We need an automated wok cooking station. Dealers who fit out chain restaurants and canteens keep asking for one, because they can't find wok cooks and every branch has to taste the same. Staff load it and press start. It adds the ingredients, stirs, turns the finished dish out and gets hosed down. One batch is 2 kg: up to four chopped ingredients of 0.5 kg each, added at different times, plus eight sauces or oils and two shots of mains water. A 50 ml dose should take no more than 10 seconds. Reckon on about 100 batches a day, with the pan at up to 300 °C.

It has to roll through an 800 mm doorway and then work in a bay 850 wide and 1,200 deep, under a hood at 1,850, with nothing poking out while it moves. Keep it under 230 kg so two people can push it. The kitchen gives us 415 V three-phase with neutral (8.7 kW for the whole machine), a G1/2 cold water connection and a gravity drain for a 30 mm pipe. It must be IP25. Whatever stirs the food and whatever holds the chopped ingredients must come off by hand for washing. One red button has to stop heat and motion, and overheating must cut the power without relying on software.

We'd sell about 500 a year. Dealers will pay around $14,000, so I want to build it for under $7,000. We have a general metal shop with cutting, pressing, welding, machining and finishing, and the usual outside moulders, foundries, spinners, gear cutters, heat treaters and board assemblers. Tell me early if any of this fights the rest.

# The design

**What 2 kg and the bay ask for**

Two kilograms of loose food is about 3.5 litres. In a round bowl of 200 mm radius that lies roughly 80 mm deep. A bowl 400 mm across and 210 mm deep therefore leaves room to turn it.

The hard limits are the 800 mm doorway and the 1,850 mm hood. The load cases are 2 kg in a hot bowl that tips, a stirrer that meets a bone, and daily hosing. Two needs fight the rest: 8.7 kW can't feed full heat and both big axes at once, and full canisters bring the weight near 230 kg.

**A tilting bowl, driven from one side**

A tumbling drum would need no stirrer. But it turns endlessly, so contact probes can't stay on its hot wall, and a cut-out that works without software is simplest with them. I choose a bowl that only tilts, 135° each way. Forward it serves into a dish standing in the sink below; backward it empties rinse water over a strainer.

The bowl's shroud is 450 mm across, and a tower with drives and screen takes about 230 mm. A tower on each side would make 910 mm, too wide for the door. So one tower drives the tilt shaft, and a 20 mm post carries the other end. The worktop is 720 mm wide. The post's 6910 bearing floats along its block as the wok warms and grows.

**Getting the stirrer out of the way**

The tilting rim sweeps a 249 mm radius about an axis at 1,055 mm, so it reaches 1,304 mm. The tools reach down to 952 mm. A straight lift would have to raise the head 352 mm, which puts its 1,535 mm top at 1,887 mm, into the hood. I swing the head back through 90° on an arm instead. Its front corner peaks at 1,643 mm on the way.

**Four ingredients through one opening**

Four boxes at 140 mm pitch span 537 mm, but the bowl's mouth is 400 mm. Four fixed tippers would miss it with the end boxes, and would need four motors. So the boxes ride on a sliding tray, and one lever at the wok's centre line tips whichever box stands there. This choice also serves the cost aim.

Lever and tray lock each other: away from a station the tray holds the lever down, and the raised lever stands in the tray's slot. A polypropylene box holds about 1.15 litres, enough for 0.5 kg of cut vegetables.

**Heat**

Induction heats the bowl wall itself and leaves no flame or glowing element to hose. The bowl is spun from 2.5 mm 430 stainless, which is magnetic; 304 is not. Fifteen turns of litz wire lie 8.5 mm from it on a PPS carrier, held by eight phenolic combs.

Four sprung thermocouples touch the bowl in two rings. One of each pair goes to the controller and the other to a separate limiter, set to 320 °C inside and 240 °C outside, which drops the contactors. The bowl wears, so it sits on four screws with no lead or shaft attached.

**Stirring and scraping**

A hub carries two spring leaves of 0.4 mm 301 stainless, which wipe the bowl, and a finger that spins on its own axis through 29- and 17-tooth gears. Finger and paddle rod push onto spigots, and one spring clip holds each. A rigid scraper would wedge on a chip; the leaves give way.

If a bone jams under a holder 30 mm from the axis, the driver trips at 6 N·m, which is 200 N there. At the foot of the rod's socket (14 mm outside, 10 mm bore, section modulus 199 mm³) that gives 200 N × 0.14 m / 199 mm³ = 141 MPa. 304 yields at 205 cold but near 157 at 100 °C, and the 10 mm spigot above sees 200 N × 0.165 m / 98 mm³ = 337 MPa. Strength isn't shown yet: the spigot's 420 must be hardened, and the clip holes and the motor's momentum worked out.

**Torque, axis by axis**

- Tilt: 18 kg of wok and food, even if it all hung 150 mm off the axis, needs 26 N·m. The servo gives 1.27 × 60 × 0.55 = 42 N·m.
- Swing: allowing 15 kg at 223 mm, 33 N·m. The same servo at 80:1 and 50% gives 50 N·m. The head overhangs the front 6006 bearing by 243 mm; that 36 N·m makes at most 28 MPa of bending in the 25 mm shaft with its 16 mm bore, before the keyway, and the 33 N·m adds 13 MPa of shear. The keyway leaves 1.4 mm of wall, whose fatigue is still to be worked out.
- Stirrer: pushing 2 kg of food with half its weight, 10 N, at 0.15 m takes 1.5 N·m and wiping about 0.6. The gearmotor is rated 25.
- Tray: 7 kg sliding at a friction of 0.25 is 17 N. The stepper gives 66 N at the 40.5 mm pinion radius, and its driver caps that at 30 N.
- Lifter: a full box and its cradle, about 1 kg, need under 1 N·m to lift. If the food sticks, drawing them back from past centre takes about 2, of 3.5 rated.

At the 100 N·m peak, the side of the 80 mm low key sees 8,000 N / (1.9 × 72 mm²) = 58 MPa. Tilt and swing use the same model of servo and the same size of gearbox, which helps the price.

**Sauces**

Eight peristaltic pumps draw from 2.7 litre canisters, and two valves with flow regulators dose water. Each line has its own nozzle, so flavours don't mix. At 0.5 l/min a 2.5 mm jet gives 1.7 m/s, enough to throw the dose from the tower wall into the bowl. A check valve ends it cleanly.

**Making 500 a year**

Pressed panels would need tooling that 500 machines can't repay. Cabinet, tower and brackets are laser-cut 304, mostly folded from 1.2 to 3 mm sheet over a welded frame of 30 × 30 × 2 tube. Sheet and tube are too thin for threads that carry load, so they take clinch, rivet or weld nuts, or studs; holes close to a bend are drilled after folding.

Shafts and housings are turned, and plates that place bearings are bored. Bowl and bottom cone are spun, so they stay round. Only the boxes, at 2,000 a year, and the coil carrier earn a mould. The boxes taper from 113 to 108 mm, which lets their walls leave it; the two ears on each need slides.

Motors, gearboxes, bearings, the 8 kW generator, pumps, valves and safety devices are bought. The controller board is our own.

**Leads to parts that turn**

The wok turns 270° in all, so it needs no slip rings for the coil current. Its five leads pass through the hollow tilt shaft and wind in a drum behind it that allows 190° each way. The head's two cables lie loose in the arm and twist over 400 mm.

The electrical box stands on the dry side of a partition. Its fans draw air through a baffled floor: 100 m³/h carries off 500 W with a 15 K rise.

**Assembly and service**

The frame is welded first, then worktop, sink and tower go on. The feeder follows, then both drives as one unit on their plate, bolted down with six screws. The wok's shaft slides in from the side and its post is set last. The arm, lead drum and head come next, then dosing, electrics and panels.

To change the bowl, raise the head, unscrew the bottom cone, disconnect its fan and undo the bowl's four screws.

**Check against the brief**

- 2 kg batch, four ingredients, ten liquids: met by volume and count. Cooking results are to be tested.
- 50 ml within 10 s: met, 6 s at the pumps' rated flow; the thickest sauce is to be tested.
- Doorway 800: met, 720 with the wash gun lifted off its hook.
- Bay 850 × 1,200: met. It is about 767 wide over the hanging gun, and 1,056 deep with the tray fully forward.
- Hood 1,850: met, 1,643 in mid-swing.
- 230 kg: not shown yet. The budget is 175 kg, but the pieces add up to about 200 with the canisters empty. Full, they add over 20, which leaves under 10 on an estimate: the first machine must be weighed, and lightened if it is over.
- 415 V, 8.7 kW: to be tested. Heating leaves 0.7 kW for the rest, so the controller must cut heat while the big axes move.
- Water and drain: met, G1/2 and 30 mm.
- IP25: to be tested. The outer panels only lap and drain; the seals are at the tower wall, coil and electrical box.
- 300 °C and 100 batches a day: to be tested, above all the rim gasket and the leads.
- Removal by hand: met for finger, paddles and boxes.
- Stop button and overheating: provided in hardware, to be tested.
- $7,000: not costed; parts and shop hours must be priced before release. Folded sheet, one lifter and shared drives serve it.

Some weak spots stay open. For the last box the tray reaches about 254 mm out over the top of the console, where it can push a cook at the screen or catch fingers on its way back. The stepper's 66 N would be needlessly hard there, so its driver caps the push at 30 N, just above the 25 N that sliding and starting take at most, and backs off 20 mm when the tray is blocked; the cap has to be tested with full boxes. Fingers can still be caught, so the tray needs a guard or a stopping edge, which the model lacks. A serving dish must be lower than about 90 mm, or 65 mm where it stands on the strainer; the rim would ram a taller one and could throw hot food. So a light beam runs along the sink under the wok's centre line, 9 mm below the rim's sweep, and the wok tips only if the sensor in the rear wall sees its reflector on the front wall. A dish up to about 70 mm high, or 50 mm on the strainer, leaves the beam free. The controller reads it just before the wok tips, because falling food cuts it too: a dish set down later is not seen, nor is a narrow one that stands to the side. Sensing across the whole sink that falling food can't blind has to be added. The beam has to be tested in steam and with splashed lenses. Only its balls hold the floating bearing's outer ring along its axis; its wear in the block has to be tested. The controller's lifter bridge is expected to run slightly too hot, and needs better cooling before release. That need is missed so far: the bridge's losses, and the copper or heat sink that they call for, have still to be worked out, and the model doesn't have them.

design.py (build123d, millimetres) builds the pieces and their assembly, and ends with product, the parts list, where each made piece names the folder of its shop programs. Its other words: bodies: what moves as one, the first standing still; joins: how the copies of a body hold; joints: a tree, each at 0 in the pose drawn; stops: copies that meet at the end of a range; couples: gears, screws, belts and cables; followers: pushed along until they touch; cables: drawn only; order: each copy with the way it comes from, and how far; show: about six seconds of the product at work; bends: pressed aside as the other moves; carries: the load of its use; yearly: how many are made in a year; spec: the ratings, loads, sizes and flows of such a product; drives: what moves each axis; tools: tool points with their payload; unit: two parts of one bought reducer or screw; tolerances: datums, sizes and fits that matter, by piece. Part 1 of 7:

FILE: design.py
"""Stir-fry robot: tilting induction wok, swinging stirrer head, sliding four-box feeder, ten dosing nozzles."""

import math

from build123d import *

# x runs from the rear panel to the front, y from the left edge to the tower side. Large sheets are drawn about that corner.

X, Y, Z = Vector(1, 0, 0), Vector(0, 1, 0), Vector(0, 0, 1)
PITCH = {3: 0.5, 4: 0.7, 5: 0.8, 6: 1, 8: 1.25}
CLEAR = {3: 3.4, 4: 4.5, 5: 5.5, 6: 6.6, 8: 9}
CLINCH = {3: (4.2, 6.3, 1.5), 4: (5.4, 7.9, 2), 5: (6.4, 8.7, 2)}  # self-clinching nuts: hole, body, height
RIVET_HOLE, RIVET_HEAD, RIVET_L = 6, 9, 11.5  # countersunk blind rivet nut M4
SKIN, SHEET, STOUT, PLATE = 1.2, 1.5, 2, 3  # sheet thicknesses
RUN = 0.04  # play of a running fit, off the shaft
SLIP = 0.02  # play of a pilot or keyed seat

# Cabinet
DEPTH, WIDTH, HEIGHT = 800, 720, 1535
TOP, EDGE, NOSE, UPSTAND = 845, 50, 838, 10  # worktop: height, down edge, front, rear rim
LEDGE, LEDGE_EDGE = 122, 20
SIDE = 5  # the worktop overhangs the side panels
CASTOR_H, CASTOR_T, PAD, PAD_T = 101, 4, 125, 8
BASE = CASTOR_H + PAD_T
TUBE, TUBE_WALL, TUBE_R = 30, 2, 3  # frame
FX0, FX1, FY0, FY1, FZ1 = 2 * SKIN, DEPTH - SKIN, SIDE + SKIN, WIDTH - SIDE - SKIN, TOP - SHEET
MID = 550  # wet side | electrical side
REAR_X, FRONT_X = FX0 + TUBE / 2, FX1 - TUBE / 2
LEFT_Y, MID_Y, RIGHT_Y = FY0 + TUBE / 2, MID + TUBE / 2, FY1 - TUBE / 2
LOW_Z, HIGH_Z = BASE + TUBE / 2, FZ1 - TUBE / 2
POST_L, LONG_L, WIDE_L, NARROW_L = FZ1 - BASE, FX1 - FX0 - 2 * TUBE, MID - FY0 - TUBE, FY1 - MID - 2 * TUBE
PANEL_TOP = TOP - EDGE - 0.5
PANEL_SCREW_Z, PANEL_SCREW_X, REAR_SCREW_Y = (180, 470, 760), (200, 600), (90, 295, 500)
FLOOR_Z, SHELF_Z, SHELF_X = BASE + TUBE + SKIN, 400, (440, 765)
SILL_Z, APRON_Z = 147, 695
DOOR_GAP, DOOR_T, PIVOT_LEAF = 2, 20, 1.5
DOOR_W = (WIDE_L - 3 * DOOR_GAP) / 2
DOOR_Z, DOOR_H = SILL_Z + 2 * PIVOT_LEAF, APRON_Z - SILL_Z - 4 * PIVOT_LEAF
DOOR_Y = (FY0 + TUBE + DOOR_GAP + DOOR_W / 2, MID - DOOR_GAP - DOOR_W / 2)
PULL_H, PULL_SLOPE, PULL_ANGLE, PULL_LIP = 60, 26, 40, 22
PIVOT_IN, DOOR_OPEN = 4, 112.5
PIVOT_Y = (DOOR_Y[0] - DOOR_W / 2 + PIVOT_IN, DOOR_Y[1] + DOOR_W / 2 - PIVOT_IN)
CATCH_PITCH, CATCH_X = 35, DEPTH - PULL_SLOPE * math.sin(math.radians(PULL_ANGLE)) - 2 * SKIN
CATCH_AT = [(CATCH_X, sum(DOOR_Y) / 2 + s * 40, APRON_Z - SHEET) for s in (-1, 1)]  # right behind the pulls
CATCH_SCREWS = [(x - 14, y + s * CATCH_PITCH / 2, z) for x, y, z in CATCH_AT for s in (-1, 1)]
SINK_X, SINK_Y, SINK_Z, SINK_FALL, SINK_R = (107, 765), (38, 484), 705, 1, 10  # the floor falls to the rear
SINK_FLOOR = Plane((SINK_X[0], 0, SINK_Z), x_dir=X.rotate(Axis.Y, -SINK_FALL), z_dir=Z.rotate(Axis.Y, -SINK_FALL))
DRAIN_AT, DRAIN_D, DRAIN_Z, DRAIN_R, DRAIN_OUT = (145, 150), 30, 513, 90, 52
INLET_AT, OUTLET_Z, OUTLET_HOLE = (100, 207), 745, 14.5  # G1/2 water inlet (y, z); wash hose outlet
MAINS_AT, GLAND_D, BAY_Y = (200, 462), 25, 632  # the mains cord's gland in the floor; the middle of the electrical bay
BAFFLE = (300, 98, 45)  # over the floor's air slots
DUCT_W, DUCT_Z, DUCT_SLOTS, DUCT_WINDOW, DUCT_GASKET, DUCT_GAP = 98, (282, 714), 15, (76, 176), (80, 182, 8, 5), 3.5  # gasket: opening, strip's width and thickness
LEDGE_SCREW_Y = (LEFT_Y, *REAR_SCREW_Y, RIGHT_Y)
CASTOR_AT = [(x, y) for x in (75, DEPTH - 75) for y in (70, WIDTH - 70)]
CASTOR_HOLES = [(x, y) for x in (-38, 38) for y in (-33, 33)]
WHEEL_D, TRAIL, FOOT_OUT = 75, 33, 38
HOSE_D, SADDLE_Y, SADDLE_PITCH = 12, (232, 486, 516), 40
GUN_AT, HOSE_DROP_Y, HOSE_LOW = (858, 682, 790), 570, 268

# Tower
WALL_Y, TOWER_Y1, TOWER_X0, TOWER_X1, DECK_Z, LEAN = 490, 716.5, 3, 835, 1310, 18.8
TOWER_Z = DECK_Z - PLATE
TOWER_TOP_X = TOWER_X1 - (TOWER_Z - TOP) * math.tan(math.radians(LEAN))
TOWER_Y, RETURN, CONSOLE_TAB = (WALL_Y + TOWER_Y1) / 2, 22, (8, 10)  # two tabs on the console's top edge place the deck
CONSOLE = Plane((TOWER_X1, TOWER_Y, TOP), x_dir=Y, z_dir=X.rotate(Axis.Y, -LEAN))
SCREEN_V, SCREEN, SCREEN_GLASS, SCREEN_BODY = 274, (175, 268), (137, 220), (144, 236)
SCREEN_STUDS = [(u, v) for u in (-81, 81) for v in (-100, 100)]
BUTTON_AT, SELECTOR_AT, KNOB_AT, STOP_AT, CONTROL_HOLE = (-71, 448), (71, 448), (-49, 71), (49, 71), 22.3
VENT_Z, VENT_D, VENT_OUT, VENT_FAN_PITCH = 1038, 65, 38, 71.5
SPEAKER_Z, SPEAKER_PITCH = 910, 64
WINDOW_Z, WINDOW = 1264, (100, 66)
IR_AT, IR_HOLES, LIP_SCREW_Z = (497, 1237), [(4, -6), (-4, 6)], 1311
IR_SCREWS, LIP_SCREWS = ([(IR_AT[0] + u, z - v) for u, v in IR_HOLES] for z in (IR_AT[1], LIP_SCREW_Z))
CLIP_SCREWS, EARTH_AT = [(684, 1066), (684, 1054)], (674, 1036)
NOZZLE_AT, NOZZLE_PLATE, NOZZLE_PITCH = (593, 1238), (128, 92), 27
NOZZLE_SCREWS = [(u, v) for u in (-55, 55) for v in (-37, 37)]
NOZZLES = [((i - 1.5) * NOZZLE_PITCH, (1 - row) * NOZZLE_PITCH) for row in range(3) for i in range(4) if row < 2 or i in (1, 2)]
NOZZLE_BLANK = (-1.5 * NOZZLE_PITCH, -NOZZLE_PITCH - 4)
NOZZLE_D, NOZZLE_IN, NOZZLE_OUT, NOZZLE_TIP, NOZZLE_BEND, NOZZLE_R, NOZZLE_AIM = 8, 25, 38, 18, 35, 20, 50
# Each dose is a timed shot at 0.5 l/min. It leaves the jet at 1.7 m/s and lands well inside the upright bowl; a check valve cuts it off clean.
# In the 8 mm bore of the lines, oil loses 0.05 bar a metre; the thickest sauce, 0.3 Pa s, takes 0.4 bar of suction and 0.9 of pressure at most.
NOZZLE_BORE, JET_BORE, JET_L, JET_BACK, LINE_D, LINE_BORE, UNION_L, UNION_GRIP = 6, 2.5, 6, 1, 10, 8, 54, 16
HOOK_AT, HOOK_D, HOOK_L, HOOK_R, HOOK_TIP = (665, 1283), 5, 92, 17, 8
COVER_SCREWS = [(x, z) for z in (885, 1075, 1265) for x in (TOWER_X0 + 13, TOWER_X1 - (z - TOP) * math.tan(math.radians(LEAN)) - 14)]
TUBE_WAY, CABLE_WAY = (525, 646, 495, 535), (520, 690, 606, 678)  # openings under the tower
SINK_STUB, STUB_D, STUB_BORE, STUB_L, STUB_COLLAR, ELBOW_OUT, ELBOW_UP = (537, SINK_Y[1], 770), 16, 13, 20, 26, 21, 43  # for the drip pan's hose

# Tilt and swing drives
WOK = Vector(420, 262, 1055)  # where the tilt axis meets the bowl's axis
SWING = Vector(197, WOK.Y, 1245)
BEAM_AT, BEAM_D, BEAM_L, REFLECTOR = (WOK.Y, 797), 18, 45, (20, 2)  # a light beam along the sink, just under the tipping rim's sweep, finds dishes that are too tall
DRIVE_Y, DRIVE_T, DRIVE_X = 516, 8, (100, 490)
FOOT_Y1, BED_T, GUSSET_X, GUSSET_T = 690, 8, 305, 6
FOOT_SCREWS = [(x, y) for x in (135, 260, 455) for y in (600, 664)]
PILOT_D, FACE_PCD, GEARBOX_W, OUTPUT_W, WORM_OFF, INPUT_OUT = 70, 85, 85, 92, 50, 80  # size 50 worm gearbox
FACE_HOLES = [(FACE_PCD / 2 * math.cos(a), FACE_PCD / 2 * math.sin(a)) for a in (math.radians(45 + 90 * k) for k in range(4))]
GEARBOX_Y = DRIVE_Y + DRIVE_T + GEARBOX_W / 2
OUTER_Y = GEARBOX_Y + GEARBOX_W / 2 + DRIVE_T  # face of the swing's second housing
SERVO_HOLES = [(u * 24.75, v * 24.75) for u in (-1, 1) for v in (-1, 1)]  # 60 mm servo flange: pilot 50, circle 70
SHAFT_D, SHAFT_BORE, LAND_D, KEY_W, KEY_H, KEY_L, KEY_DEEP = 25, 16, 35, 8, 5, 80, 3.1  # NMRV 050 hollow output; DIN 6885-3 low key
MAIN_BEARING, HOUSING_L, HOUSING_FLANGE, BEARING_BACK = (30, 55, 13), 27, 10, 4  # 6006
# Only the gearbox's hub places a shaft, between its step and its circlip. The 6006s slip on, and have 1 of room along it.
SHOULDER_Y, STEP_Y, BEARING_ROOM = DRIVE_Y - BEARING_BACK - MAIN_BEARING[2], GEARBOX_Y - OUTPUT_W / 2, 1
TILT_CLIP_Y, SWING_CLIP_Y = STEP_Y + OUTPUT_W, OUTER_Y + BEARING_BACK + MAIN_BEARING[2] + BEARING_ROOM
SPACER_L = SWING_CLIP_Y - TILT_CLIP_Y
COLLAR_D, COLLAR_L, TILT_COLLAR_Y, FLAG_L = 50, 10, 618, 35
STOP_ARM_Y, STOP_ARM_L, STOP_ARM_W, STOP_R, STOP_SCREW_L = 646, 22, 20, 44, 60  # the head's lower stop
STOP_BLOCK_X, STOP_BLOCK_Z, STOP_BLOCK_Y = (-52, -20), (-54, 40), STOP_ARM_Y + STOP_ARM_L
# The wok's leads wind and unwind in a drum on the collar, a chamber each, inside a fixed casing; they allow 190 degrees each way.
DRUM_Y, DRUM_R, DRUM_CHEEK, DRUM_EYE, DRUM_CORE, DRUM_LAYER = 650, 99.5, 2, 48, 49, 5  # cheeks: radius, thickness, hole; cores: radius, thickness
DRUM_HUB, DRUM_FLANGE, DRUM_MOUTH, DRUM_SLOT, DRUM_SCREW_R = 84, 5, 15.5, 9, 19
GUIDE, GUIDE_R, LOOP_R, LOOP_ANGLE = (34.5, -42), 17.5, (96, 55), 945  # the post that turns the leads to the shaft (radius, angle); their spirals
CASING_Y, CASING_R, CASING_ROLL, CASING_NECK = (641, 701), 104, 285, 150
CASING_SCREW_Y, CASING_SCREW_Z, CASING_FOOT = 658, (-35, 35), (25, 90)
PANEL_HOLE, WOK_PLUG, WOK_SOCKET_L = 14, (15, 40), 14
SENSOR_D, SENSOR_L, SENSOR_GAP = 12, 75, 1.5  # M12 x 1 inductive switch, set close to its small stainless flag
TILT_RATIO, SWING_RATIO, TILT_RANGE, SWING_RANGE = 60, 80, 135, 90
BUFFER_AT, BUFFER_BLOCK, BUFFER_SCREW_X = (147, 466, 1165), (72, 42, 25), 24

# Wok, about the tilt axis
SHROUD_R, SHROUD_Z0, RIM_Z = 225, -105, 107
BOWL_R, BOWL_T, BOWL_C, RIM_R = 200, 2.5, 97, 5
# The bowl is a wear part: four lugs under it are screwed to brackets in the shroud, and its rim closes on a gasket
BOWL_LUG_Z, BOWL_LUG_T, BOWL_LUG_R, BOWL_LUG_AT, BOWL_HOLE = 25, 10, 211, 22.5, 7
SHROUD_TOP, SEAT_R, RIM_GASKET, RIM_GAP = RIM_Z - BOWL_T - 0.5, 213, (8, 5), 3.5
TRUNNION_D, TRUNNION_BORE, TRUNNION_IN, TRUNNION_HOLE, TRUNNION_FLOAT, PLUG_L = 50, 42, 10, 48, 2.5, 8
RING_Z, RING_R, VENT_SLOTS = -97, (188, 222), 48
CONE_Z, CONE_R = -202, 105
BRACKET_R, BRACKET_W, BRACKET_UP, BRACKET_REACH = 203, 20, 26, 29
COIL_BRACKET_Z, COIL_SPACER = -10, 40
CARRIER_R, CARRIER_T, CARRIER_HUB, CARRIER_RIM, CARRIER_LUG = 218, 3, 28, 182, 213  # spherical, about the bowl's centre
CARRIER_Z = COIL_BRACKET_Z - COIL_SPACER
WIRE, TURNS, FIRST_TURN, TURN_STEP, SPOKES = 7, (7, 6, 2), 10, 2.25, 8  # litz winding in three bands of turns; angles from the bowl's axis
# A turn is left out between the bands. In each gap two sprung thermocouples touch the bowl: the inner ring is the hottest of a dry bowl,
# the outer one stays dry above a small wet load. The cut-out touches the winding
PROBE_RINGS = [FIRST_TURN + (sum(TURNS[:k]) + k - 1) * TURN_STEP for k in (1, 2)]
TURN_ANGLES = [first + k * TURN_STEP for first, count in zip((FIRST_TURN, *[gap + TURN_STEP for gap in PROBE_RINGS]), TURNS) for k in range(count)]
PROBE_AT, CUTOUT_AT, PROBE_HOLE = (101.25, 123.75), 146.25, 10
BAR_T, BAR_R, BAR_ENDS, BAR_FOOT, BAR_SCREW_R, SCALLOP_R = 10, (207, 213), (14, 177), 10, (21, 170), 4  # the combs that hold the turns
COIL_FAN_PITCH, COIL_FAN_H, FAN_FLANGE, WOK_EARTH = 105, 38, 4, (70, -50)  # earth stud: angle, height
SPLASH_W, SPLASH_GAP = 148, 8
POST_T, POST_W, POST_STEM, POST_FOOT, POST_BASE = 20, 104, 32, 10.5, (136, 32, 6)
POST_Z0 = TOP + POST_BASE[2] - WOK.Z
POST_TOP, POST_SHOULDER, POST_WAIST, POST_NECK = 77, 61, -62, -99
POST_SCREW_Z, POST_PLUG_Z, POST_FOOT_X, POST_SLIDE = 43, 17, 38, 4
BLOCK, OUTER_BEARING = (92, 108, 15), (TRUNNION_D, 72, 12)  # 6910

# Head; stirrer heights count from the arm plate's underside
HEAD = Vector(WOK.X, WOK.Y, 1260)
REACH = HEAD.X - SWING.X
ARM_D, ARM_WALL, ARM_Y, ARM_SPIGOT = 55, 2.5, (203, 455), 30
WEEP_D, WEEP_Y = 8, ARM_Y[1] - ARM_SPIGOT - 10  # drains the arm tube on its underside, ahead of the shaft's bore and clear of the bowl
ARM_PLATE_X, ARM_PLATE_W, ARM_PLATE_T, ADAPTER, ADAPTER_T = (-262, 48.8), 100, 20, 90, 12
SADDLE_X, SADDLE_LIP, NOTCH_W = (-42, 52), 17, 105
SADDLE_SCREWS = [(x, y) for x in (-33, 41) for y in (-30, 30)]
DOWELS, DOWEL_D, CABLE_HOLE, GRIP_T = [(x, 0) for x in (-33, 41)], 5, 32, 10
DOWEL_SLOT = (DOWEL_D + 1, DOWEL_D + RUN)  # the front dowel places the head; the rear one only clocks it, in a slot along their line
HEAD_LEADS = {"stirrer": -2, "park switch": 5}  # their places across the arm's bore
COVER_X, COVER_H, COVER_KNEE, COVER_CROWN, COVER_R, COVER_CORNER = (-265, 50), HEIGHT - HEAD.Z, 78, -58, 35, 8
HEAD_SCREW_X, HEAD_SCREW_Z, HEAD_SLOT = (-160, -3), 8, 11
HUB_D, STIR_HOUSING_L, NOSE_D, NOSE_L, STIR_PILOT = 86, 45, 60, 9, 52
STIR_BEARING, STIR_BEARING_Z, STIR_SPAN, NECK_D = (20, 42, 12), -40, 30, 18  # two 6004
PARK_SWITCH_D, PARK_SWITCH_L, PARK_SWITCH_AT = 5, 45, (-13.5, 0, 24.5)  # M5 x 0.5; it sees the key slot in the spindle's socket
SPANNER_D, SPANNER_DEEP, SPANNER_Z, SPANNER_WAY = 4, 5, -14, X.rotate(Axis.Z, 50)  # a hook spanner's hole in the housing
STIR_SCREWS = [(36 * math.cos(a), 36 * math.sin(a)) for a in (math.radians(22.5 + 90 * k) for k in range(4))]
GEARMOTOR_HOLES = [(u * 35.4, v * 35.4) for u in (-1, 1) for v in (-1, 1)]
MODULE, SUN_TEETH, PLANET_TEETH, GEAR_W, BACKLASH = 1, 29, 17, 10, 0.1
ORBIT = MODULE * (SUN_TEETH + PLANET_TEETH) / 2
HUB_TOP, HUB_FLOOR, HUB_KNEE, HUB_BOTTOM, HUB_TIP_D, HUB_SEAT = -46, -66, -78, -104, 66, 16
HUB_CAP, CAP_RING, PLANET_SEAL = (22, 7), (19.5, 1.5), (16, 3)  # they shut the gears' grease in
# Finger and paddles push onto spigots, against O-rings, and one spring cotter holds each: they come off by hand for washing
PLANET_D, PLANET_END, FINGER_D, FINGER_SPIGOT = 12, -112, 12, (8, 24)  # spigot: diameter, length
ROD_D, ROD_R, ROD_COLLAR, ROD_SPIGOT = 14, 21, (16, 4), (10, 26)
COTTER_D, COTTER_HOLE, COTTER_EYE, COTTER_WRAP = 2.5, 2.6, 6.5, 30
TOOL_RING, TOOL_GAP, TOOL_PIN_DOWN = 1.5, 1.2, 12  # the O-rings' cord, free and squeezed; from a spigot's shoulder to its pin
FINGER_DROP, FINGER_BEND, FINGER_R, FINGER_L, FINGER_FLAT, ROD_BEND_R, LEG_D, LEG_AT = 50, 22, 36, 97, 12, 28, 10, 110
# Each paddle is a spring leaf that trails its holder and wipes the bowl with about 10 N
PADDLE_R, PADDLE_T, PADDLE_SPAN, PADDLE_TRAIL, PADDLE_AT, PADDLE_LEAD = 170, 0.4, 28, 13, (13, 36), 50  # angles about the bowl's centre; the outer edge leads the inner
PADDLE_KNEE, PADDLE_BEND, PADDLE_BEND_R, PADDLE_FREE, PADDLE_SCREW, HOLDER = 14, 35, 2, 6, 19, (56, 22, 4)
STIR_AT, PARK = 70, 180  # the paddles' angle as they stand, and parked to the rear before the head rises
BOWL_Z = WOK.Z + BOWL_C - HEAD.Z

# Feeder
BOX_PITCH, BOXES = 140, 4
BOX_X = [WOK.X + (1 - k) * BOX_PITCH for k in range(BOXES)]
BOX_FOOT, BOX_MOUTH, BOX_H, BOX_WALL, BOX_Y = (108, 130), (113, 158), 79, 1.6, 569
EAR_Z, EAR_L, EAR_T, EAR_OUT, EAR_MOUTH = 13, 10, 2, 1.3, 16  # a box is set down, and slides 12 toward the wok under two hooks
TRAY_X, TRAY_Y, TRAY_LIP, TRAY_END = (47, 652), (486, 716), 24, 12
RAIL_Y, RAIL_X, RAIL_L, RAIL_H, CARRIAGE_X = 652, 350, 575, 13, (360, 480)  # miniature 12 profile rail
RAIL_SCREW_X = [RAIL_X + 25 * k for k in (-11, -7, -3, 3, 7, 11)]
CARRIAGE_L, CARRIAGE_HOLES = 34.7, [(u, v) for u in (-7.5, 7.5) for v in (-10, 10)]
TRAY_Z = DECK_Z + RAIL_H
SLIDE_X, SLIDE_Y, SLIDE_W, SLIDE_H, SLIDE_SCREW_X = (TRAY_X[0] + 5, TRAY_X[1] - 5), 499, 12, RAIL_H - 0.1, (70, 200, 330, 520, 630)  # carries the tray's hinge side
RACK_RANGE, BUMPER_D = (WOK.X - BOX_X[0] - 2, WOK.X - BOX_X[-1] + 2), 10
BUMPER_X = (CARRIAGE_X[0] - (CARRIAGE_L + BUMPER_D) / 2 - RACK_RANGE[1], CARRIAGE_X[1] + (CARRIAGE_L + BUMPER_D) / 2 - RACK_RANGE[0])
KNUCKLE_D, KNUCKLE_L, PIN_D, LUG_T, TIP_RANGE = 12, 133, 6, 4, 132
KNUCKLE_WALL, KNUCKLE_SEAT = 2.5, (PIN_D + 2, 10)  # each end is reamed H7 for its bush: diameter, depth
HINGE_Y, HINGE_Z = 496, TRAY_Z + STOUT + SKIN + KNUCKLE_D / 2
LUG_X = [BOX_X[-1] + (k - 0.5) * BOX_PITCH for k in range(BOXES + 1)]
CRADLE_W, CRADLE_L, CHEEK_H = BOX_FOOT[0] + 2 * SKIN + 2.2, 141, 22
KEEPER_SLOT, KEEPER_H, KEEPER_Y, LIFTER_PIN_D = 8.5, 13, (14, 28, 95), 4
# Lever and tray lock each other: between stations the tray holds the lever down, and the raised lever stands in the tray's slot, where it bears the rack drive's peak force.
LIFTER, LEVER_L, LEVER_REST, LEVER_W, LEVER_ROOT_W, LEVER_T = Vector(WOK.X - 23.5, 521, 1282), 95, 13, 11, 17, 6
LEVER_TIP, LEVER_POUR, LEVER_SWING = (LEVER_L * math.cos(math.radians(LEVER_REST)), LEVER_L * math.sin(math.radians(LEVER_REST))), 100, 102
RACK_ERROR = 4  # the lever still finds its keeper with the rack so far off its station
LEVER_X, LIFTER_PIN_END = WOK.X - PLATE / 2 - RACK_ERROR - LEVER_T, WOK.X + PLATE / 2 + RACK_ERROR
TRAY_SLOT, DECK_SLOT = (LEVER_X - RACK_ERROR, LIFTER_PIN_END + RACK_ERROR, 508, 623), (LEVER_X - 2, LIFTER_PIN_END + 2, 524, 621)  # the deck's slot ends where it stops the lever
PIN_WAY, FLAP, FLAP_T, FLAP_SLIT = 15, (399, 437, 514, 625), 1, 0.8  # the slot is wide only where the pin passes, and a slit rubber flap shuts it
LIFTER_HOLES = [(u, v) for u in (-15, 15) for v in (-35, 13)]
DRIP_PAN, DRIP_AT, DRIP_FALL, DRIP_OUTLET, RIB_Y = (34, 120, 24), (LIFTER.X + PLATE, 503, 1214), 5, 15, 626
PAN_STUDS = [(y, 14) for y in (55, 85)]
LIFTER_SCREW_Y, LIFTER_SENSOR = (560, 584), (LIFTER.Y + 55, LIFTER.Z - 14)
RACK_MODULE, PINION_TEETH, RACK_BAR, RACK_X, RACK_Y = 1.5, 54, 12, (90, 610), 697
RACK_SCREW_X, RACK_GAPS = (98, 112, 588, 602), range(-64, 35)
PINION_R = RACK_MODULE * PINION_TEETH / 2
PINION = Vector(WOK.X, RACK_Y - 16, TRAY_Z - RACK_BAR + RACK_MODULE - PINION_R)  # on the gearhead's face
STEPPER_HOLES = [(u * 23.57, v * 23.57) for u in (-1, 1) for v in (-1, 1)]  # NEMA 23
GEARHEAD_L, PINION_BORE = 52, 12
STEPPER_SCREWS, RACK_SENSOR = [(WOK.X + u, PINION.Y - 18) for u in (-38, 38)], (335, 680)

# Dosing and electrics
PUMP_Y, PUMP_Z, PUMP_RAIL_X, PUMP_RAIL_H, PUMP_PITCH = 478, 560, (50, 750), 120, 48
PUMP_X = [90 + 72 * k for k in range(8)]
VALVE_X, REGULATOR, REGULATOR_GRIP = 690, (16, 40), 15
CANISTER, CANISTER_X, CANISTER_Y = (200, 80, 180), 655, [100 + 86 * k for k in range(4)]
EBOX_X, EBOX_Z, EBOX_Y1, EBOX_RAIL_Z, EBOX_SCREW_X = (105, 700), (290, 790), 703, (312, 768), (160, 670)
EBOX_Y, EBOX_EARTH = MID + TUBE + SHEET, (128, 345)
BOX_FANS, FAN_HOLE = [(BAY_Y, z) for z in (560, 660)], 76
AIR_SLOT, AIR_PITCH, AIR_SLOTS, FLOOR_SLOTS, AIR_X = (90, 8), 14, 31, 20, 470  # cooling air comes in through the floor
LID_SCREWS = [(x, z) for x in (170, 415, 660) for z in (EBOX_Z[0] + 11, EBOX_Z[1] - 11)]
ROOF_HOLES, ROOF_Y, GROMMET_D = (548, 605, 662), 640, 50
# the entry plates in the box's roof, with the leads that pierce them and their diameters
ENTRIES = {"Drive entry": {"tilt power": 7, "tilt encoder": 5, "swing power": 7, "swing encoder": 5, "stirrer": 7, "rack power": 5, "rack encoder": 4},
           "Coil entry": {"coil start": 7, "coil end": 7, "wok earth": 3.4, "tower earth": 4, "limiter": 4, "stop button": 5, "reset": 4},
           "Signal entry": {"wok": 4, "lifter": 5, "tilt switch": 3, "swing switch": 3, "rack switch": 3, "lifter switch": 3, "park switch": 3, "thermometer": 3,
                            "vent fan": 4, "screen": 6, "start button": 4, "selector": 4, "heat knob": 4}}
# the leads through the tilt shaft, in the order of the drum's chambers: their places in its bore (x, z), their chambers' layers, and their sockets (y, z above the axis)
WOK_LEADS = {"coil end": (3.8, -0.9, 2, 651, 91), "coil start": (-3.8, -0.9, 2, 671, 91), "wok": (2.3, 4.9, 1, 661, 72), "limiter": (-2.3, 4.9, 1, 681, 72), "wok earth": (0, -5.6, 1, 691, 91)}
PUMP_WAY, MAINS_WAY = (462, 586), (190, BAY_Y)
BREAKER_AT, BREAKER, FEED_X, FEED_Z = (660, 485, 250), (96, 160, 85), 560, 215  # behind the right door
BREAKER_LUGS, BREAKER_LEADS = [(u, v) for u in (-30, 30) for v in (-88, 88)], (MAINS_AT[1], 508)
# name: centre x and z, width, height, depth
UNITS = {"Mains filter": (172, 397, 70, 100, 60), "Power supply": (270, 527, 215, 100, 30),
         "Tilt driver": (180, 672, 45, 130, 76), "Swing driver": (245, 672, 45, 130, 76), "Stirrer driver": (320, 672, 60, 120, 45),
         "Stepper driver": (400, 672, 70, 110, 35), "Generator": (555, 440, 240, 200, 80)}
UNIT_LUG = 8
DIN_X, DIN_Z, DIN_L, DIN_W, DIN_H = 317, 400, 212, 35, 7.5  # top-hat rail, EN 60715
DIN_SCREWS = [DIN_X + s * 85 for s in (-1, 0, 1)]
# name: the centre x of each copy on that rail, width, height, depth
MODULES = {"Contactor": ((238, 285), 45, 80, 74), "Branch breaker": ((327.5,), 36, 82, 72), "Limiter": ((359,), 23, 96, 74), "Safety relay": ((395,), 45, 96, 74)}
BOARD_AT, BOARD, BOARD_T, STANDOFF = (595, 672), (160, 120), 1.6, 8
BOARD_HOLES = [(u * 75, v * 55) for u in (-1, 0, 1) for v in (-1, 1)] + [(u * 75, -6) for u in (-1, 1)]
PLUGS = {"supply": (69, -19), "bus": (67, 5), "interlock": (73, -36), "lifter": (-14.5, -50), "switches": (22, 50), "console": (-24, 50), "wok": (-56, 50),
         "fans": (-70, 10), "pumps": (38, -50), "valves": (-35, -50)}
PUMP_PLUG_PITCH = 7.5


# ---------------------------------------------------------------- features

def at(point, z=Z, x=None):
    """A place: the piece's origin on the point, its z and x along these ways."""
    return Location(Plane(Vector(point), x_dir=x, z_dir=z))


def polar(r, degrees):
    return r * math.cos(math.radians(degrees)), r * math.sin(math.radians(degrees))


def block(x0, x1, y0, y1, z0, z1, mode=Mode.ADD):
    with Locations((x0, y0, z0)):
        Box(x1 - x0, y1 - y0, z1 - z0, align=Align.MIN, mode=mode)


def boss(points, way, d, length, mode=Mode.ADD):
    with Locations(*[at(p, way) for p in points]):
        Cylinder(d / 2, length, align=(Align.CENTER, Align.CENTER, Align.MIN), mode=mode)


def drill(points, way, d, depth):
    boss(points, way, d, depth, Mode.SUBTRACT)


def blind_thread(points, way, d, depth):
    """A thread of that depth in a core hole that is three pitches deeper."""
    drill(points, way, d, depth)
    drill(points, way, d - PITCH[d], depth + 3 * PITCH[d])


def turned(profile, mode=Mode.ADD):
    """Revolves an outline of (radius, z) about z."""
    with BuildSketch(Plane.XZ) as half:
        Polygon(*profile, align=None)
    revolve(half.sketch, Axis.Z, mode=mode)


def ring(inner, outer, z0, z1, edge=0.0, mode=Mode.ADD):
    """A plain ring, by its diameters, with chamfered outer edges."""
    a, b = inner / 2, outer / 2
    turned([(a, z0), (b - edge, z0), (b, z0 + edge), (b, z1 - edge), (b - edge, z1), (a, z1)] if edge else [(a, z0), (b, z0), (b, z1), (a, z1)], mode)


def slots(plane, points, length, width, depth, rotation=0):
    with BuildSketch(plane) as cut:
        with Locations(*points):
            SlotOverall(length, width, rotation=rotation)
    extrude(cut.sketch, depth, mode=Mode.SUBTRACT)


def opening(plane, centre, w, h, r, depth):
    with BuildSketch(plane) as cut:
        with Locations(centre):
            RectangleRounded(w, h, r)
    extrude(cut.sketch, depth, mode=Mode.SUBTRACT)


def grille(plane, d, depth):
    """Slots that fill a circle, too narrow for a finger."""
    reach = int((d / 2 - 5) / 8)
    for v in range(-8 * reach, 8 * reach + 1, 8):
        slots(plane, [(0, v)], 2 * math.sqrt((d / 2) ** 2 - v**2) - 1, 5, depth)


def grid(du, dv, nu, nv, centre=(0, 0)):
    return [(centre[0] + (i - (nu - 1) / 2) * du, centre[1] + (j - (nv - 1) / 2) * dv) for i in range(nu) for j in range(nv)]


def flange(*legs, inset=(0, 0), ears=(0, 0), r=None):
    """An edge flange: legs of (angle, length to the sharp corners); inset shortens it at its ends, ears close a box corner."""
    return dict(legs=legs, inset=inset, ears=ears, r=r)


def folded(corners, inward, t, flanges):
    """Sheet metal: a base face through the corners, t thick toward inward, with a flange on some of its edges (edge k runs from corner k)."""
    corners = [Vector(c) for c in corners]
    n = len(corners)
    winding = math.copysign(1, sum((corners[k].cross(corners[(k + 1) % n]) for k in range(n)), Vector()).dot(inward))
    along = [(corners[(k + 1) % n] - corners[k]).normalized() for k in range(n)]
    out = [a.cross(inward) * winding for a in along]

    def setback(angle, r):
        return (r + t * (angle > 0)) * math.tan(math.radians(abs(angle) / 2))

    back = [setback(flanges[k]["legs"][0][0], flanges[k]["r"] or t) if k in flanges else 0 for k in range(n)]
    base = [corners[k] - along[k - 1] * (back[k] / along[k - 1].dot(out[k])) - along[k] * (back[k - 1] / along[k].dot(out[k - 1])) for k in range(n)]
    solids = [Solid.extrude(Face(Wire.make_polygon(base)), inward * t)]
    for k, f in flanges.items():
        r, p, way, up = f["r"] or t, base[k] + along[k] * f["inset"][0], out[k], inward
        span = (base[(k + 1) % n] - base[k]).length - sum(f["inset"])
        for i, (angle, length) in enumerate(f["legs"]):
            hinge = Axis(p + up * (r + t if angle > 0 else -r), way.cross(up) * math.copysign(1, angle))
            solids.append(Solid.revolve(Face(Wire.make_polygon([p, p + along[k] * span, p + along[k] * span + up * t, p + up * t])), abs(angle), hinge))
            turn = Axis((0, 0, 0), hinge.direction)
            p, way, up = hinge.position + (p - hinge.position).rotate(turn, abs(angle)), way.rotate(turn, abs(angle)), up.rotate(turn, abs(angle))
            flat = length - setback(angle, r) - (setback(f["legs"][i + 1][0], r) if i + 1 < len(f["legs"]) else 0)
            a, b = p - along[k] * f["ears"][0], p + along[k] * (span + f["ears"][1])
            solids.append(Solid.extrude(Face(Wire.make_polygon([a, b, b + up * t, a + up * t])), way * flat))
            p += way * flat
    add(solids)


def pan(corners, inward, t, heights):
    """A four-sided pan with closed corners."""
    folded(corners, inward, t, {k: flange((90, h), ears=(t - 0.2, t - 0.2)) for k, h in enumerate(heights)})


def level(x0, x1, y0, y1, z):
    return [(x0, y0, z), (x1, y0, z), (x1, y1, z), (x0, y1, z)]


def side_on(x0, x1, y, z0, z1):
    return [(x0, y, z0), (x1, y, z0), (x1, y, z1), (x0, y, z1)]


def end_on(x, y0, y1, z0, z1):
    return [(x, y0, z0), (x, y1, z0), (x, y1, z1), (x, y0, z1)]


def bent(start, heading, toward, moves, d, wall=0):
    """Rod or tube along straights (lengths) and bends (angle, radius) in one plane."""
    p, way, axis, path = Vector(start), heading, Axis((0, 0, 0), heading.cross(toward)), []
    for move in moves:
        if isinstance(move, tuple):
            angle, r = move
            arm = way.cross(axis.direction) * r
            end = p - arm + arm.rotate(axis, angle)
            path.append(Edge.make_three_point_arc(p, p - arm + arm.rotate(axis, angle / 2), end))
            way = way.rotate(axis, angle)
        else:
            end = p + way * move
            path.append(Edge.make_line(p, end))
        p = end
    with BuildSketch(Plane(start, z_dir=heading)) as section:
        Circle(d / 2)
        if wall:
            Circle(d / 2 - wall, mode=Mode.SUBTRACT)
    sweep(section.sketch, Wire(path))


def gear(module, teeth, z0, width):
    """Spur teeth, 20 degrees, with a tooth on +x."""
    pitch = module * teeth / 2
    base, root, tip = pitch * math.cos(math.radians(20)), pitch - 1.25 * module, pitch + module

    def half(r):
        a = math.acos(min(base / r, 1))
        return math.degrees((math.pi * module - BACKLASH) / (4 * pitch) + math.tan(math.radians(20)) - math.radians(20) - math.tan(a) + a)

    low = max(base, root)
    with BuildSketch(Plane.XY.offset(z0)) as wheel:
        with BuildLine():
            for k in range(teeth):
                mid = 360 * k / teeth
                for s in (-1, 1):
                    ThreePointArc(*[polar(r, mid + s * half(r)) for r in (low, (low + tip) / 2, tip)])
                    if low > root:
                        Line(polar(root, mid + s * half(low)), polar(low, mid + s * half(low)))
                Line(polar(tip, mid - half(tip)), polar(tip, mid + half(tip)))
                Line(polar(root, mid + half(low)), polar(root, mid + 360 / teeth - half(low)))
        make_face()
    extrude(wheel.sketch, width, dir=Z)


def hexagon(plane, across, length, mode=Mode.ADD):
    with BuildSketch(plane) as flats:
        RegularPolygon(across / 2, 6, major_radius=False)
    extrude(flats.sketch, length, mode=mode)


def on_sphere(r, degrees):
    """(radius, z) of a point on a sphere about the bowl's centre, by its angle from the bottom."""
    return r * math.sin(math.radians(degrees)), BOWL_C - r * math.cos(math.radians(degrees))


# ---------------------------------------------------------------- frame

def frame_tube(length, nuts=()):
    with BuildPart() as tube:
        with BuildSketch():
            RectangleRounded(TUBE, TUBE, TUBE_R)
            RectangleRounded(TUBE - 2 * TUBE_WALL, TUBE - 2 * TUBE_WALL, TUBE_R - TUBE_WALL, mode=Mode.SUBTRACT)
        extrude(amount=length)
        if nuts:
            with Locations(*[at((TUBE / 2, 0, z), X) for z in nuts]):
                CounterSinkHole(RIVET_HOLE / 2, RIVET_HEAD / 2, TUBE_WALL + 1, 90)
    return tube.part


def make_plain_post():
    return frame_tube(POST_L)


def make_rear_post():
    return frame_tube(POST_L, [z - BASE for z in (*PANEL_SCREW_Z, HIGH_Z)])


def make_outlet_post():
    with BuildPart() as post:
        add(frame_tube(POST_L))
        drill([(TUBE / 2, 0, OUTLET_Z - BASE)], -X, OUTLET_HOLE, TUBE)
    return post.part


def make_long_rail():
    return frame_tube(LONG_L)


def make_side_rail():
    return frame_tube(LONG_L, [x - FX0 - TUBE for x in PANEL_SCREW_X])


def make_box_rail():
    return frame_tube(LONG_L, [x - FX0 - TUBE for x in EBOX_SCREW_X])


def make_front_rail():
    return frame_tube(WIDE_L)


def make_rear_rail():
    return frame_tube(WIDE_L, [y - FY0 - TUBE for y in REAR_SCREW_Y])


def make_short_rail():
    return frame_tube(NARROW_L)


def make_castor_pad():
    with BuildPart() as pad:
        with BuildSketch():
            with Locations((-9, 0)):
                RectangleRounded(PAD, PAD, 3)
        extrude(amount=PAD_T)
        drill([(x, y, 0) for x, y in CASTOR_HOLES], Z, 8, PAD_T)
    return pad.part


def make_drive_bed():
    with BuildPart() as bed:
        block(*DRIVE_X, MID + TUBE, FY1 - TUBE, FZ1 - BED_T, FZ1)
        drill([(x, y, FZ1) for x, y in FOOT_SCREWS], -Z, 8, BED_T)
    return bed.part


# ---------------------------------------------------------------- cabinet

def side_panel(y, inward, front):
    with BuildPart() as panel:
        folded(side_on(0, DEPTH, y, BASE - SKIN, PANEL_TOP), inward, SKIN,
               {0: flange((90, 26), inset=(PAD + 6, PAD + 6)), 1: flange((90, front)), 3: flange((90, TUBE))})
        middle = y + inward.Y * (LEFT_Y - SIDE)
        drill([(0, middle, z) for z in PANEL_SCREW_Z], X, CLEAR[4], SKIN)
        drill([(x, middle, BASE) for x in PANEL_SCREW_X], -Z, CLEAR[4], SKIN)
    return panel.part


def make_left_panel():
    with BuildPart() as panel:
        add(side_panel(SIDE, Y, TUBE + SKIN))
        slots(Plane.YZ.offset(FX1), [(LEFT_Y + 12, OUTLET_Z)], 40, 16, SKIN)  # slips off past the hose outlet
    return panel.part


def make_right_panel():
    return side_panel(WIDTH - SIDE, -Y, WIDTH - SIDE - MID)


def make_rear_panel():
    with BuildPart() as panel:
        block(SKIN, FX0, FY0 + 2, FY1 - 2, BASE, FZ1 - 1)
        drill([(SKIN, y, z) for y in (LEFT_Y, RIGHT_Y) for z in (*PANEL_SCREW_Z, HIGH_Z)] + [(SKIN, y, z) for y in REAR_SCREW_Y for z in (LOW_Z, HIGH_Z)], X, CLEAR[4], SKIN)
        drill([(SKIN, DRAIN_AT[1], DRAIN_Z)], X, DRAIN_D + 2, SKIN)
        drill([(SKIN, *INLET_AT)], X, 21.5, SKIN)
        low = DUCT_Z[0] + SKIN + AIR_SLOT[1] / 2  # warm air leaves here, and spray runs back out
        slots(Plane.YZ.offset(SKIN), [(BAY_Y, low + k * AIR_PITCH) for k in range(DUCT_SLOTS)], *AIR_SLOT, SKIN)
    return panel.part


def make_vent_baffle():
    """A channel behind a field of slots: spray strikes its back and runs off, air passes its open ends."""
    length, width, depth = BAFFLE
    with BuildPart() as baffle:
        folded(level(-length / 2, length / 2, -width / 2, width / 2, depth), -Z, SKIN, {0: flange((90, depth)), 2: flange((90, depth))})
    return baffle.part


DUCT_X, DUCT_MOUTH = EBOX_X[0] - DUCT_GAP, (BAY_Y, sum(z for _, z in BOX_FANS) / 2)


def make_air_duct():
    """It leads all that the box's fans blow to the rear panel's slots, which lie below its window; fresh air can only come in through the floor."""
    with BuildPart() as duct:
        pan(end_on(DUCT_X, BAY_Y - DUCT_W / 2, BAY_Y + DUCT_W / 2, *DUCT_Z), -X, SKIN, [DUCT_X - FX0] * 4)
        opening(Plane.YZ.offset(DUCT_X), DUCT_MOUTH, *DUCT_WINDOW, 6, -SKIN)
    return duct.part


def make_breaker_bracket():
    x, y, z = BREAKER_AT
    with BuildPart() as bracket:
        folded(end_on(x, y - 55, MID - SKIN, FLOOR_Z, z + 100), -X, SHEET, {1: flange((90, 25))})
        drill([(x, y + u, z + v) for u, v in BREAKER_LUGS], -X, CLINCH[4][0], SHEET)
        drill([(x, lead, FEED_Z) for lead in BREAKER_LEADS], -X, 30, SHEET)
    return bracket.part


def make_catch_bracket():
    with BuildPart() as bracket:
        with BuildSketch(Plane.XY.offset(APRON_Z)):
            with Locations((CATCH_X - 8, sum(DOOR_Y) / 2)):
                RectangleRounded(36, 140, 3)
        extrude(amount=-SHEET)
        drill(CATCH_SCREWS, Z, CLINCH[3][0], SHEET)
    return bracket.part


def make_cabinet_floor():
    with BuildPart() as floor:
        with BuildSketch(Plane.XY.offset(FLOOR_Z - SKIN)):
            with Locations(((FX0 + FX1) / 2, WIDTH / 2)):
                Rectangle(FX1 - FX0 - 8, FY1 - FY0 - 8)
            with Locations(*[(x, y) for x in (REAR_X, FRONT_X) for y in (LEFT_Y, MID_Y, RIGHT_Y)]):
                Rectangle(TUBE + 1, TUBE + 1, mode=Mode.SUBTRACT)
            with Locations(*grid(AIR_PITCH, 1, FLOOR_SLOTS, 1, (AIR_X, BAY_Y))):
                SlotOverall(*AIR_SLOT, rotation=90, mode=Mode.SUBTRACT)
        extrude(amount=SKIN)
        drill([(*MAINS_AT, FLOOR_Z)], -Z, GLAND_D + 0.3, SKIN)
    return floor.part

def make_partition():
    with BuildPart() as wall:
        block(FX0 + TUBE + 1, FX1 - TUBE - 1, MID - SKIN, MID, FLOOR_Z, FZ1 - 4)
        drill([(PUMP_WAY[0], MID, PUMP_WAY[1]), (FEED_X, MID, FEED_Z)], -Y, GROMMET_D, SKIN)
    return wall.part


def make_shelf():
    with BuildPart() as shelf:
        folded(level(*SHELF_X, FY0 + 10, MID - SKIN, SHELF_Z + SKIN), -Z, SKIN, {1: flange((90, 20), inset=(22, 0)), 3: flange((90, 20), inset=(0, 22))})
    return shelf.part


def make_pump_rail():
    with BuildPart() as rail:
        leg = flange((90, MID - SKIN - PUMP_Y - STOUT), (-90, 18))
        folded(side_on(*PUMP_RAIL_X, PUMP_Y, PUMP_Z - PUMP_RAIL_H / 2, PUMP_Z + PUMP_RAIL_H / 2), Y, STOUT, {0: leg, 2: leg})
        drill([(x, PUMP_Y, PUMP_Z) for x in PUMP_X], Y, 38, STOUT)
        drill([(VALVE_X, PUMP_Y, PUMP_Z)], Y, 16, STOUT)
        drill([(x + s * PUMP_PITCH / 2, PUMP_Y, PUMP_Z + s * 16) for x in (*PUMP_X, VALVE_X) for s in (-1, 1)], Y, CLINCH[4][0], STOUT)
    return rail.part


def make_sill():
    with BuildPart() as sill:
        folded(end_on(DEPTH, FY0 + TUBE + 0.3, MID - 0.3, BASE, SILL_Z), -X, SKIN, {2: flange((90, DOOR_T))})
    return sill.part


def make_apron():
    with BuildPart() as apron:
        pan(end_on(DEPTH, FY0 + TUBE, MID, APRON_Z, PANEL_TOP), -X, SHEET, [DOOR_T] * 4)
        drill([(DEPTH, y, OUTLET_Z + s * SADDLE_PITCH / 2) for y in SADDLE_Y for s in (-1, 1)], -X, CLINCH[3][0], SHEET)
    return apron.part


def make_door():
    upright = PULL_H - PULL_SLOPE * math.cos(math.radians(PULL_ANGLE)) - SKIN
    with BuildPart() as door:
        folded(end_on(0, -DOOR_W / 2, DOOR_W / 2, 0, DOOR_H - PULL_H), -X, SKIN,
               {0: flange((90, DOOR_T), ears=(1, 1)), 1: flange((90, DOOR_T), ears=(1, 0), inset=(0, 1)), 3: flange((90, DOOR_T), ears=(0, 1), inset=(1, 0)),
                2: flange((PULL_ANGLE, PULL_SLOPE), (-PULL_ANGLE, upright))})
    return door.part


def make_door_pull():
    with BuildPart() as pull:
        folded(end_on(0, -DOOR_W / 2, DOOR_W / 2, -PULL_LIP, 0), -X, SKIN, {2: flange((90, DOOR_T - 2))})
    return pull.part


def make_worktop():
    ear = SHEET - 0.2
    with BuildPart() as top:
        folded(level(SHEET, NOSE, 0, WIDTH, TOP), -Z, SHEET,
               {0: flange((90, EDGE), ears=(3, ear)), 1: flange((90, EDGE), ears=(ear, ear)), 2: flange((90, EDGE), ears=(ear, 3)), 3: flange((-90, UPSTAND))})
        for x0, x1, y0, y1 in (SINK_X[0] + SHEET, SINK_X[1] - SHEET, SINK_Y[0] + SHEET, SINK_Y[1] - SHEET), TUBE_WAY, CABLE_WAY:
            opening(Plane.XY.offset(FZ1), ((x0 + x1) / 2, (y0 + y1) / 2), x1 - x0, y1 - y0, 3, SHEET)
        drill([(x, y, TOP) for x, y in FOOT_SCREWS], -Z, 10, SHEET)
    return top.part


def sink_z(x):
    """The height of the sink floor's underside."""
    return SINK_Z + (x - SINK_X[0]) * math.tan(math.radians(SINK_FALL))


def make_sink():
    """Rear wall, floor and front wall in one; the two sides are welded on all round."""
    (x0, x1), y0, y1 = SINK_X, SINK_Y[0] + SHEET, SINK_Y[1] - SHEET
    with BuildPart() as sink:
        folded([(x, y, sink_z(x)) for x, y, _ in level(x0, x1, y0, y1, 0)], SINK_FLOOR.z_dir, SHEET,
               {1: flange((90 - SINK_FALL, FZ1 - sink_z(x1)), r=SINK_R), 3: flange((90 + SINK_FALL, FZ1 - sink_z(x0)), r=SINK_R)})
        drill([Vector(*DRAIN_AT, sink_z(DRAIN_AT[0])) - SINK_FLOOR.z_dir], SINK_FLOOR.z_dir, DRAIN_D + 0.4, 2 + SHEET)
        drill([(x0 - 1, *BEAM_AT)], X, BEAM_D + 0.3, 2 + SHEET)
    return sink.part


def sink_side(y):
    with BuildPart() as side:
        with BuildSketch(Plane.XZ.offset(-y)) as outline:
            Polygon(*[(x, sink_z(x)) for x in SINK_X], *[(x, FZ1) for x in SINK_X[::-1]], align=None)
            fillet(outline.vertices().sort_by(Axis.Y)[:2], SINK_R + SHEET)
        extrude(amount=SHEET, dir=Y)
    return side.part


def make_sink_left_side():
    return sink_side(SINK_Y[0])


def make_sink_right_side():
    with BuildPart() as side:
        add(sink_side(SINK_Y[1] - SHEET))
        drill([SINK_STUB], -Y, STUB_BORE, SHEET)
    return side.part


def make_hose_stub():
    r, bore, collar = STUB_D / 2, STUB_BORE / 2, STUB_COLLAR / 2
    with BuildPart() as stub:  # a collar to weld and a barb for the hose
        turned([(bore, 0), (collar, 0), (collar, 2), (r, 2), (r, STUB_L - 5), (r + 0.6, STUB_L - 5), (r - 0.4, STUB_L), (bore, STUB_L)])
    return stub.part


def make_hose_elbow():
    bend = ELBOW_OUT - 3
    with BuildPart() as elbow:
        bent((0, 0, 0), Z, X, [ELBOW_OUT - bend, (90, bend), ELBOW_UP - bend], STUB_D, (STUB_D - STUB_BORE) / 2)
        ring(STUB_BORE, STUB_COLLAR, 0, 2)
    return elbow.part


def make_strainer():
    with BuildPart() as rack:
        pan(level(-200, 200, -210, 210, 25), -Z, SKIN, [25] * 4)
        slots(Plane.XY.offset(25), grid(90, 30, 4, 12), 70, 6, -SKIN)
        for plane in Plane.YZ.offset(-200), Plane.YZ.offset(200 - SKIN):
            slots(plane, grid(100, 1, 3, 1), 60, 16, SKIN)
    return rack.part


DRAIN_TOP = sink_z(DRAIN_AT[0] - DRAIN_D / 2) + SHEET
DRAIN_PATH = [DRAIN_TOP - DRAIN_Z - DRAIN_R, (90, DRAIN_R), DRAIN_AT[0] - DRAIN_R + DRAIN_OUT]


def make_drain_pipe():
    with BuildPart() as pipe:
        bent((0, 0, 0), -Z, -X, DRAIN_PATH, DRAIN_D, SHEET)
    return pipe.part


def make_ledge():
    with BuildPart() as ledge:
        pan(level(-LEDGE, SKIN, SKIN + 1, WIDTH - SKIN - 1, TOP), -Z, STOUT, [LEDGE_EDGE, LEDGE_EDGE + 9, LEDGE_EDGE, LEDGE_EDGE])
        drill([(SKIN, y, HIGH_Z) for y in LEDGE_SCREW_Y], -X, CLEAR[4], STOUT)
    return ledge.part


def make_gun_hook():
    """A fork under the worktop's edge; the gun's grip drops in behind its raised tips."""
    x, y, z = GUN_AT
    with BuildPart() as hook:
        folded(level(NOSE - SHEET - STOUT, x + 13, y - 26, y + 26, z - STOUT), Z, STOUT, {1: flange((40, 10)), 3: flange((90, 32))})
        opening(Plane.XY.offset(z - STOUT), (x + 18, y), 62, 34, 8, 12)
    return hook.part


# ---------------------------------------------------------------- tower

TOWER_SIDE = [(TOWER_X0, TOP), (TOWER_X1, TOP), (TOWER_TOP_X, TOWER_Z), (TOWER_X0, TOWER_Z)]
WALL = Plane.XZ.offset(-WALL_Y)  # the wall's outer face; its normal points at the wok
TAB_U = TOWER_Y - WALL_Y - 3 * SHEET - CONSOLE_TAB[0] / 2
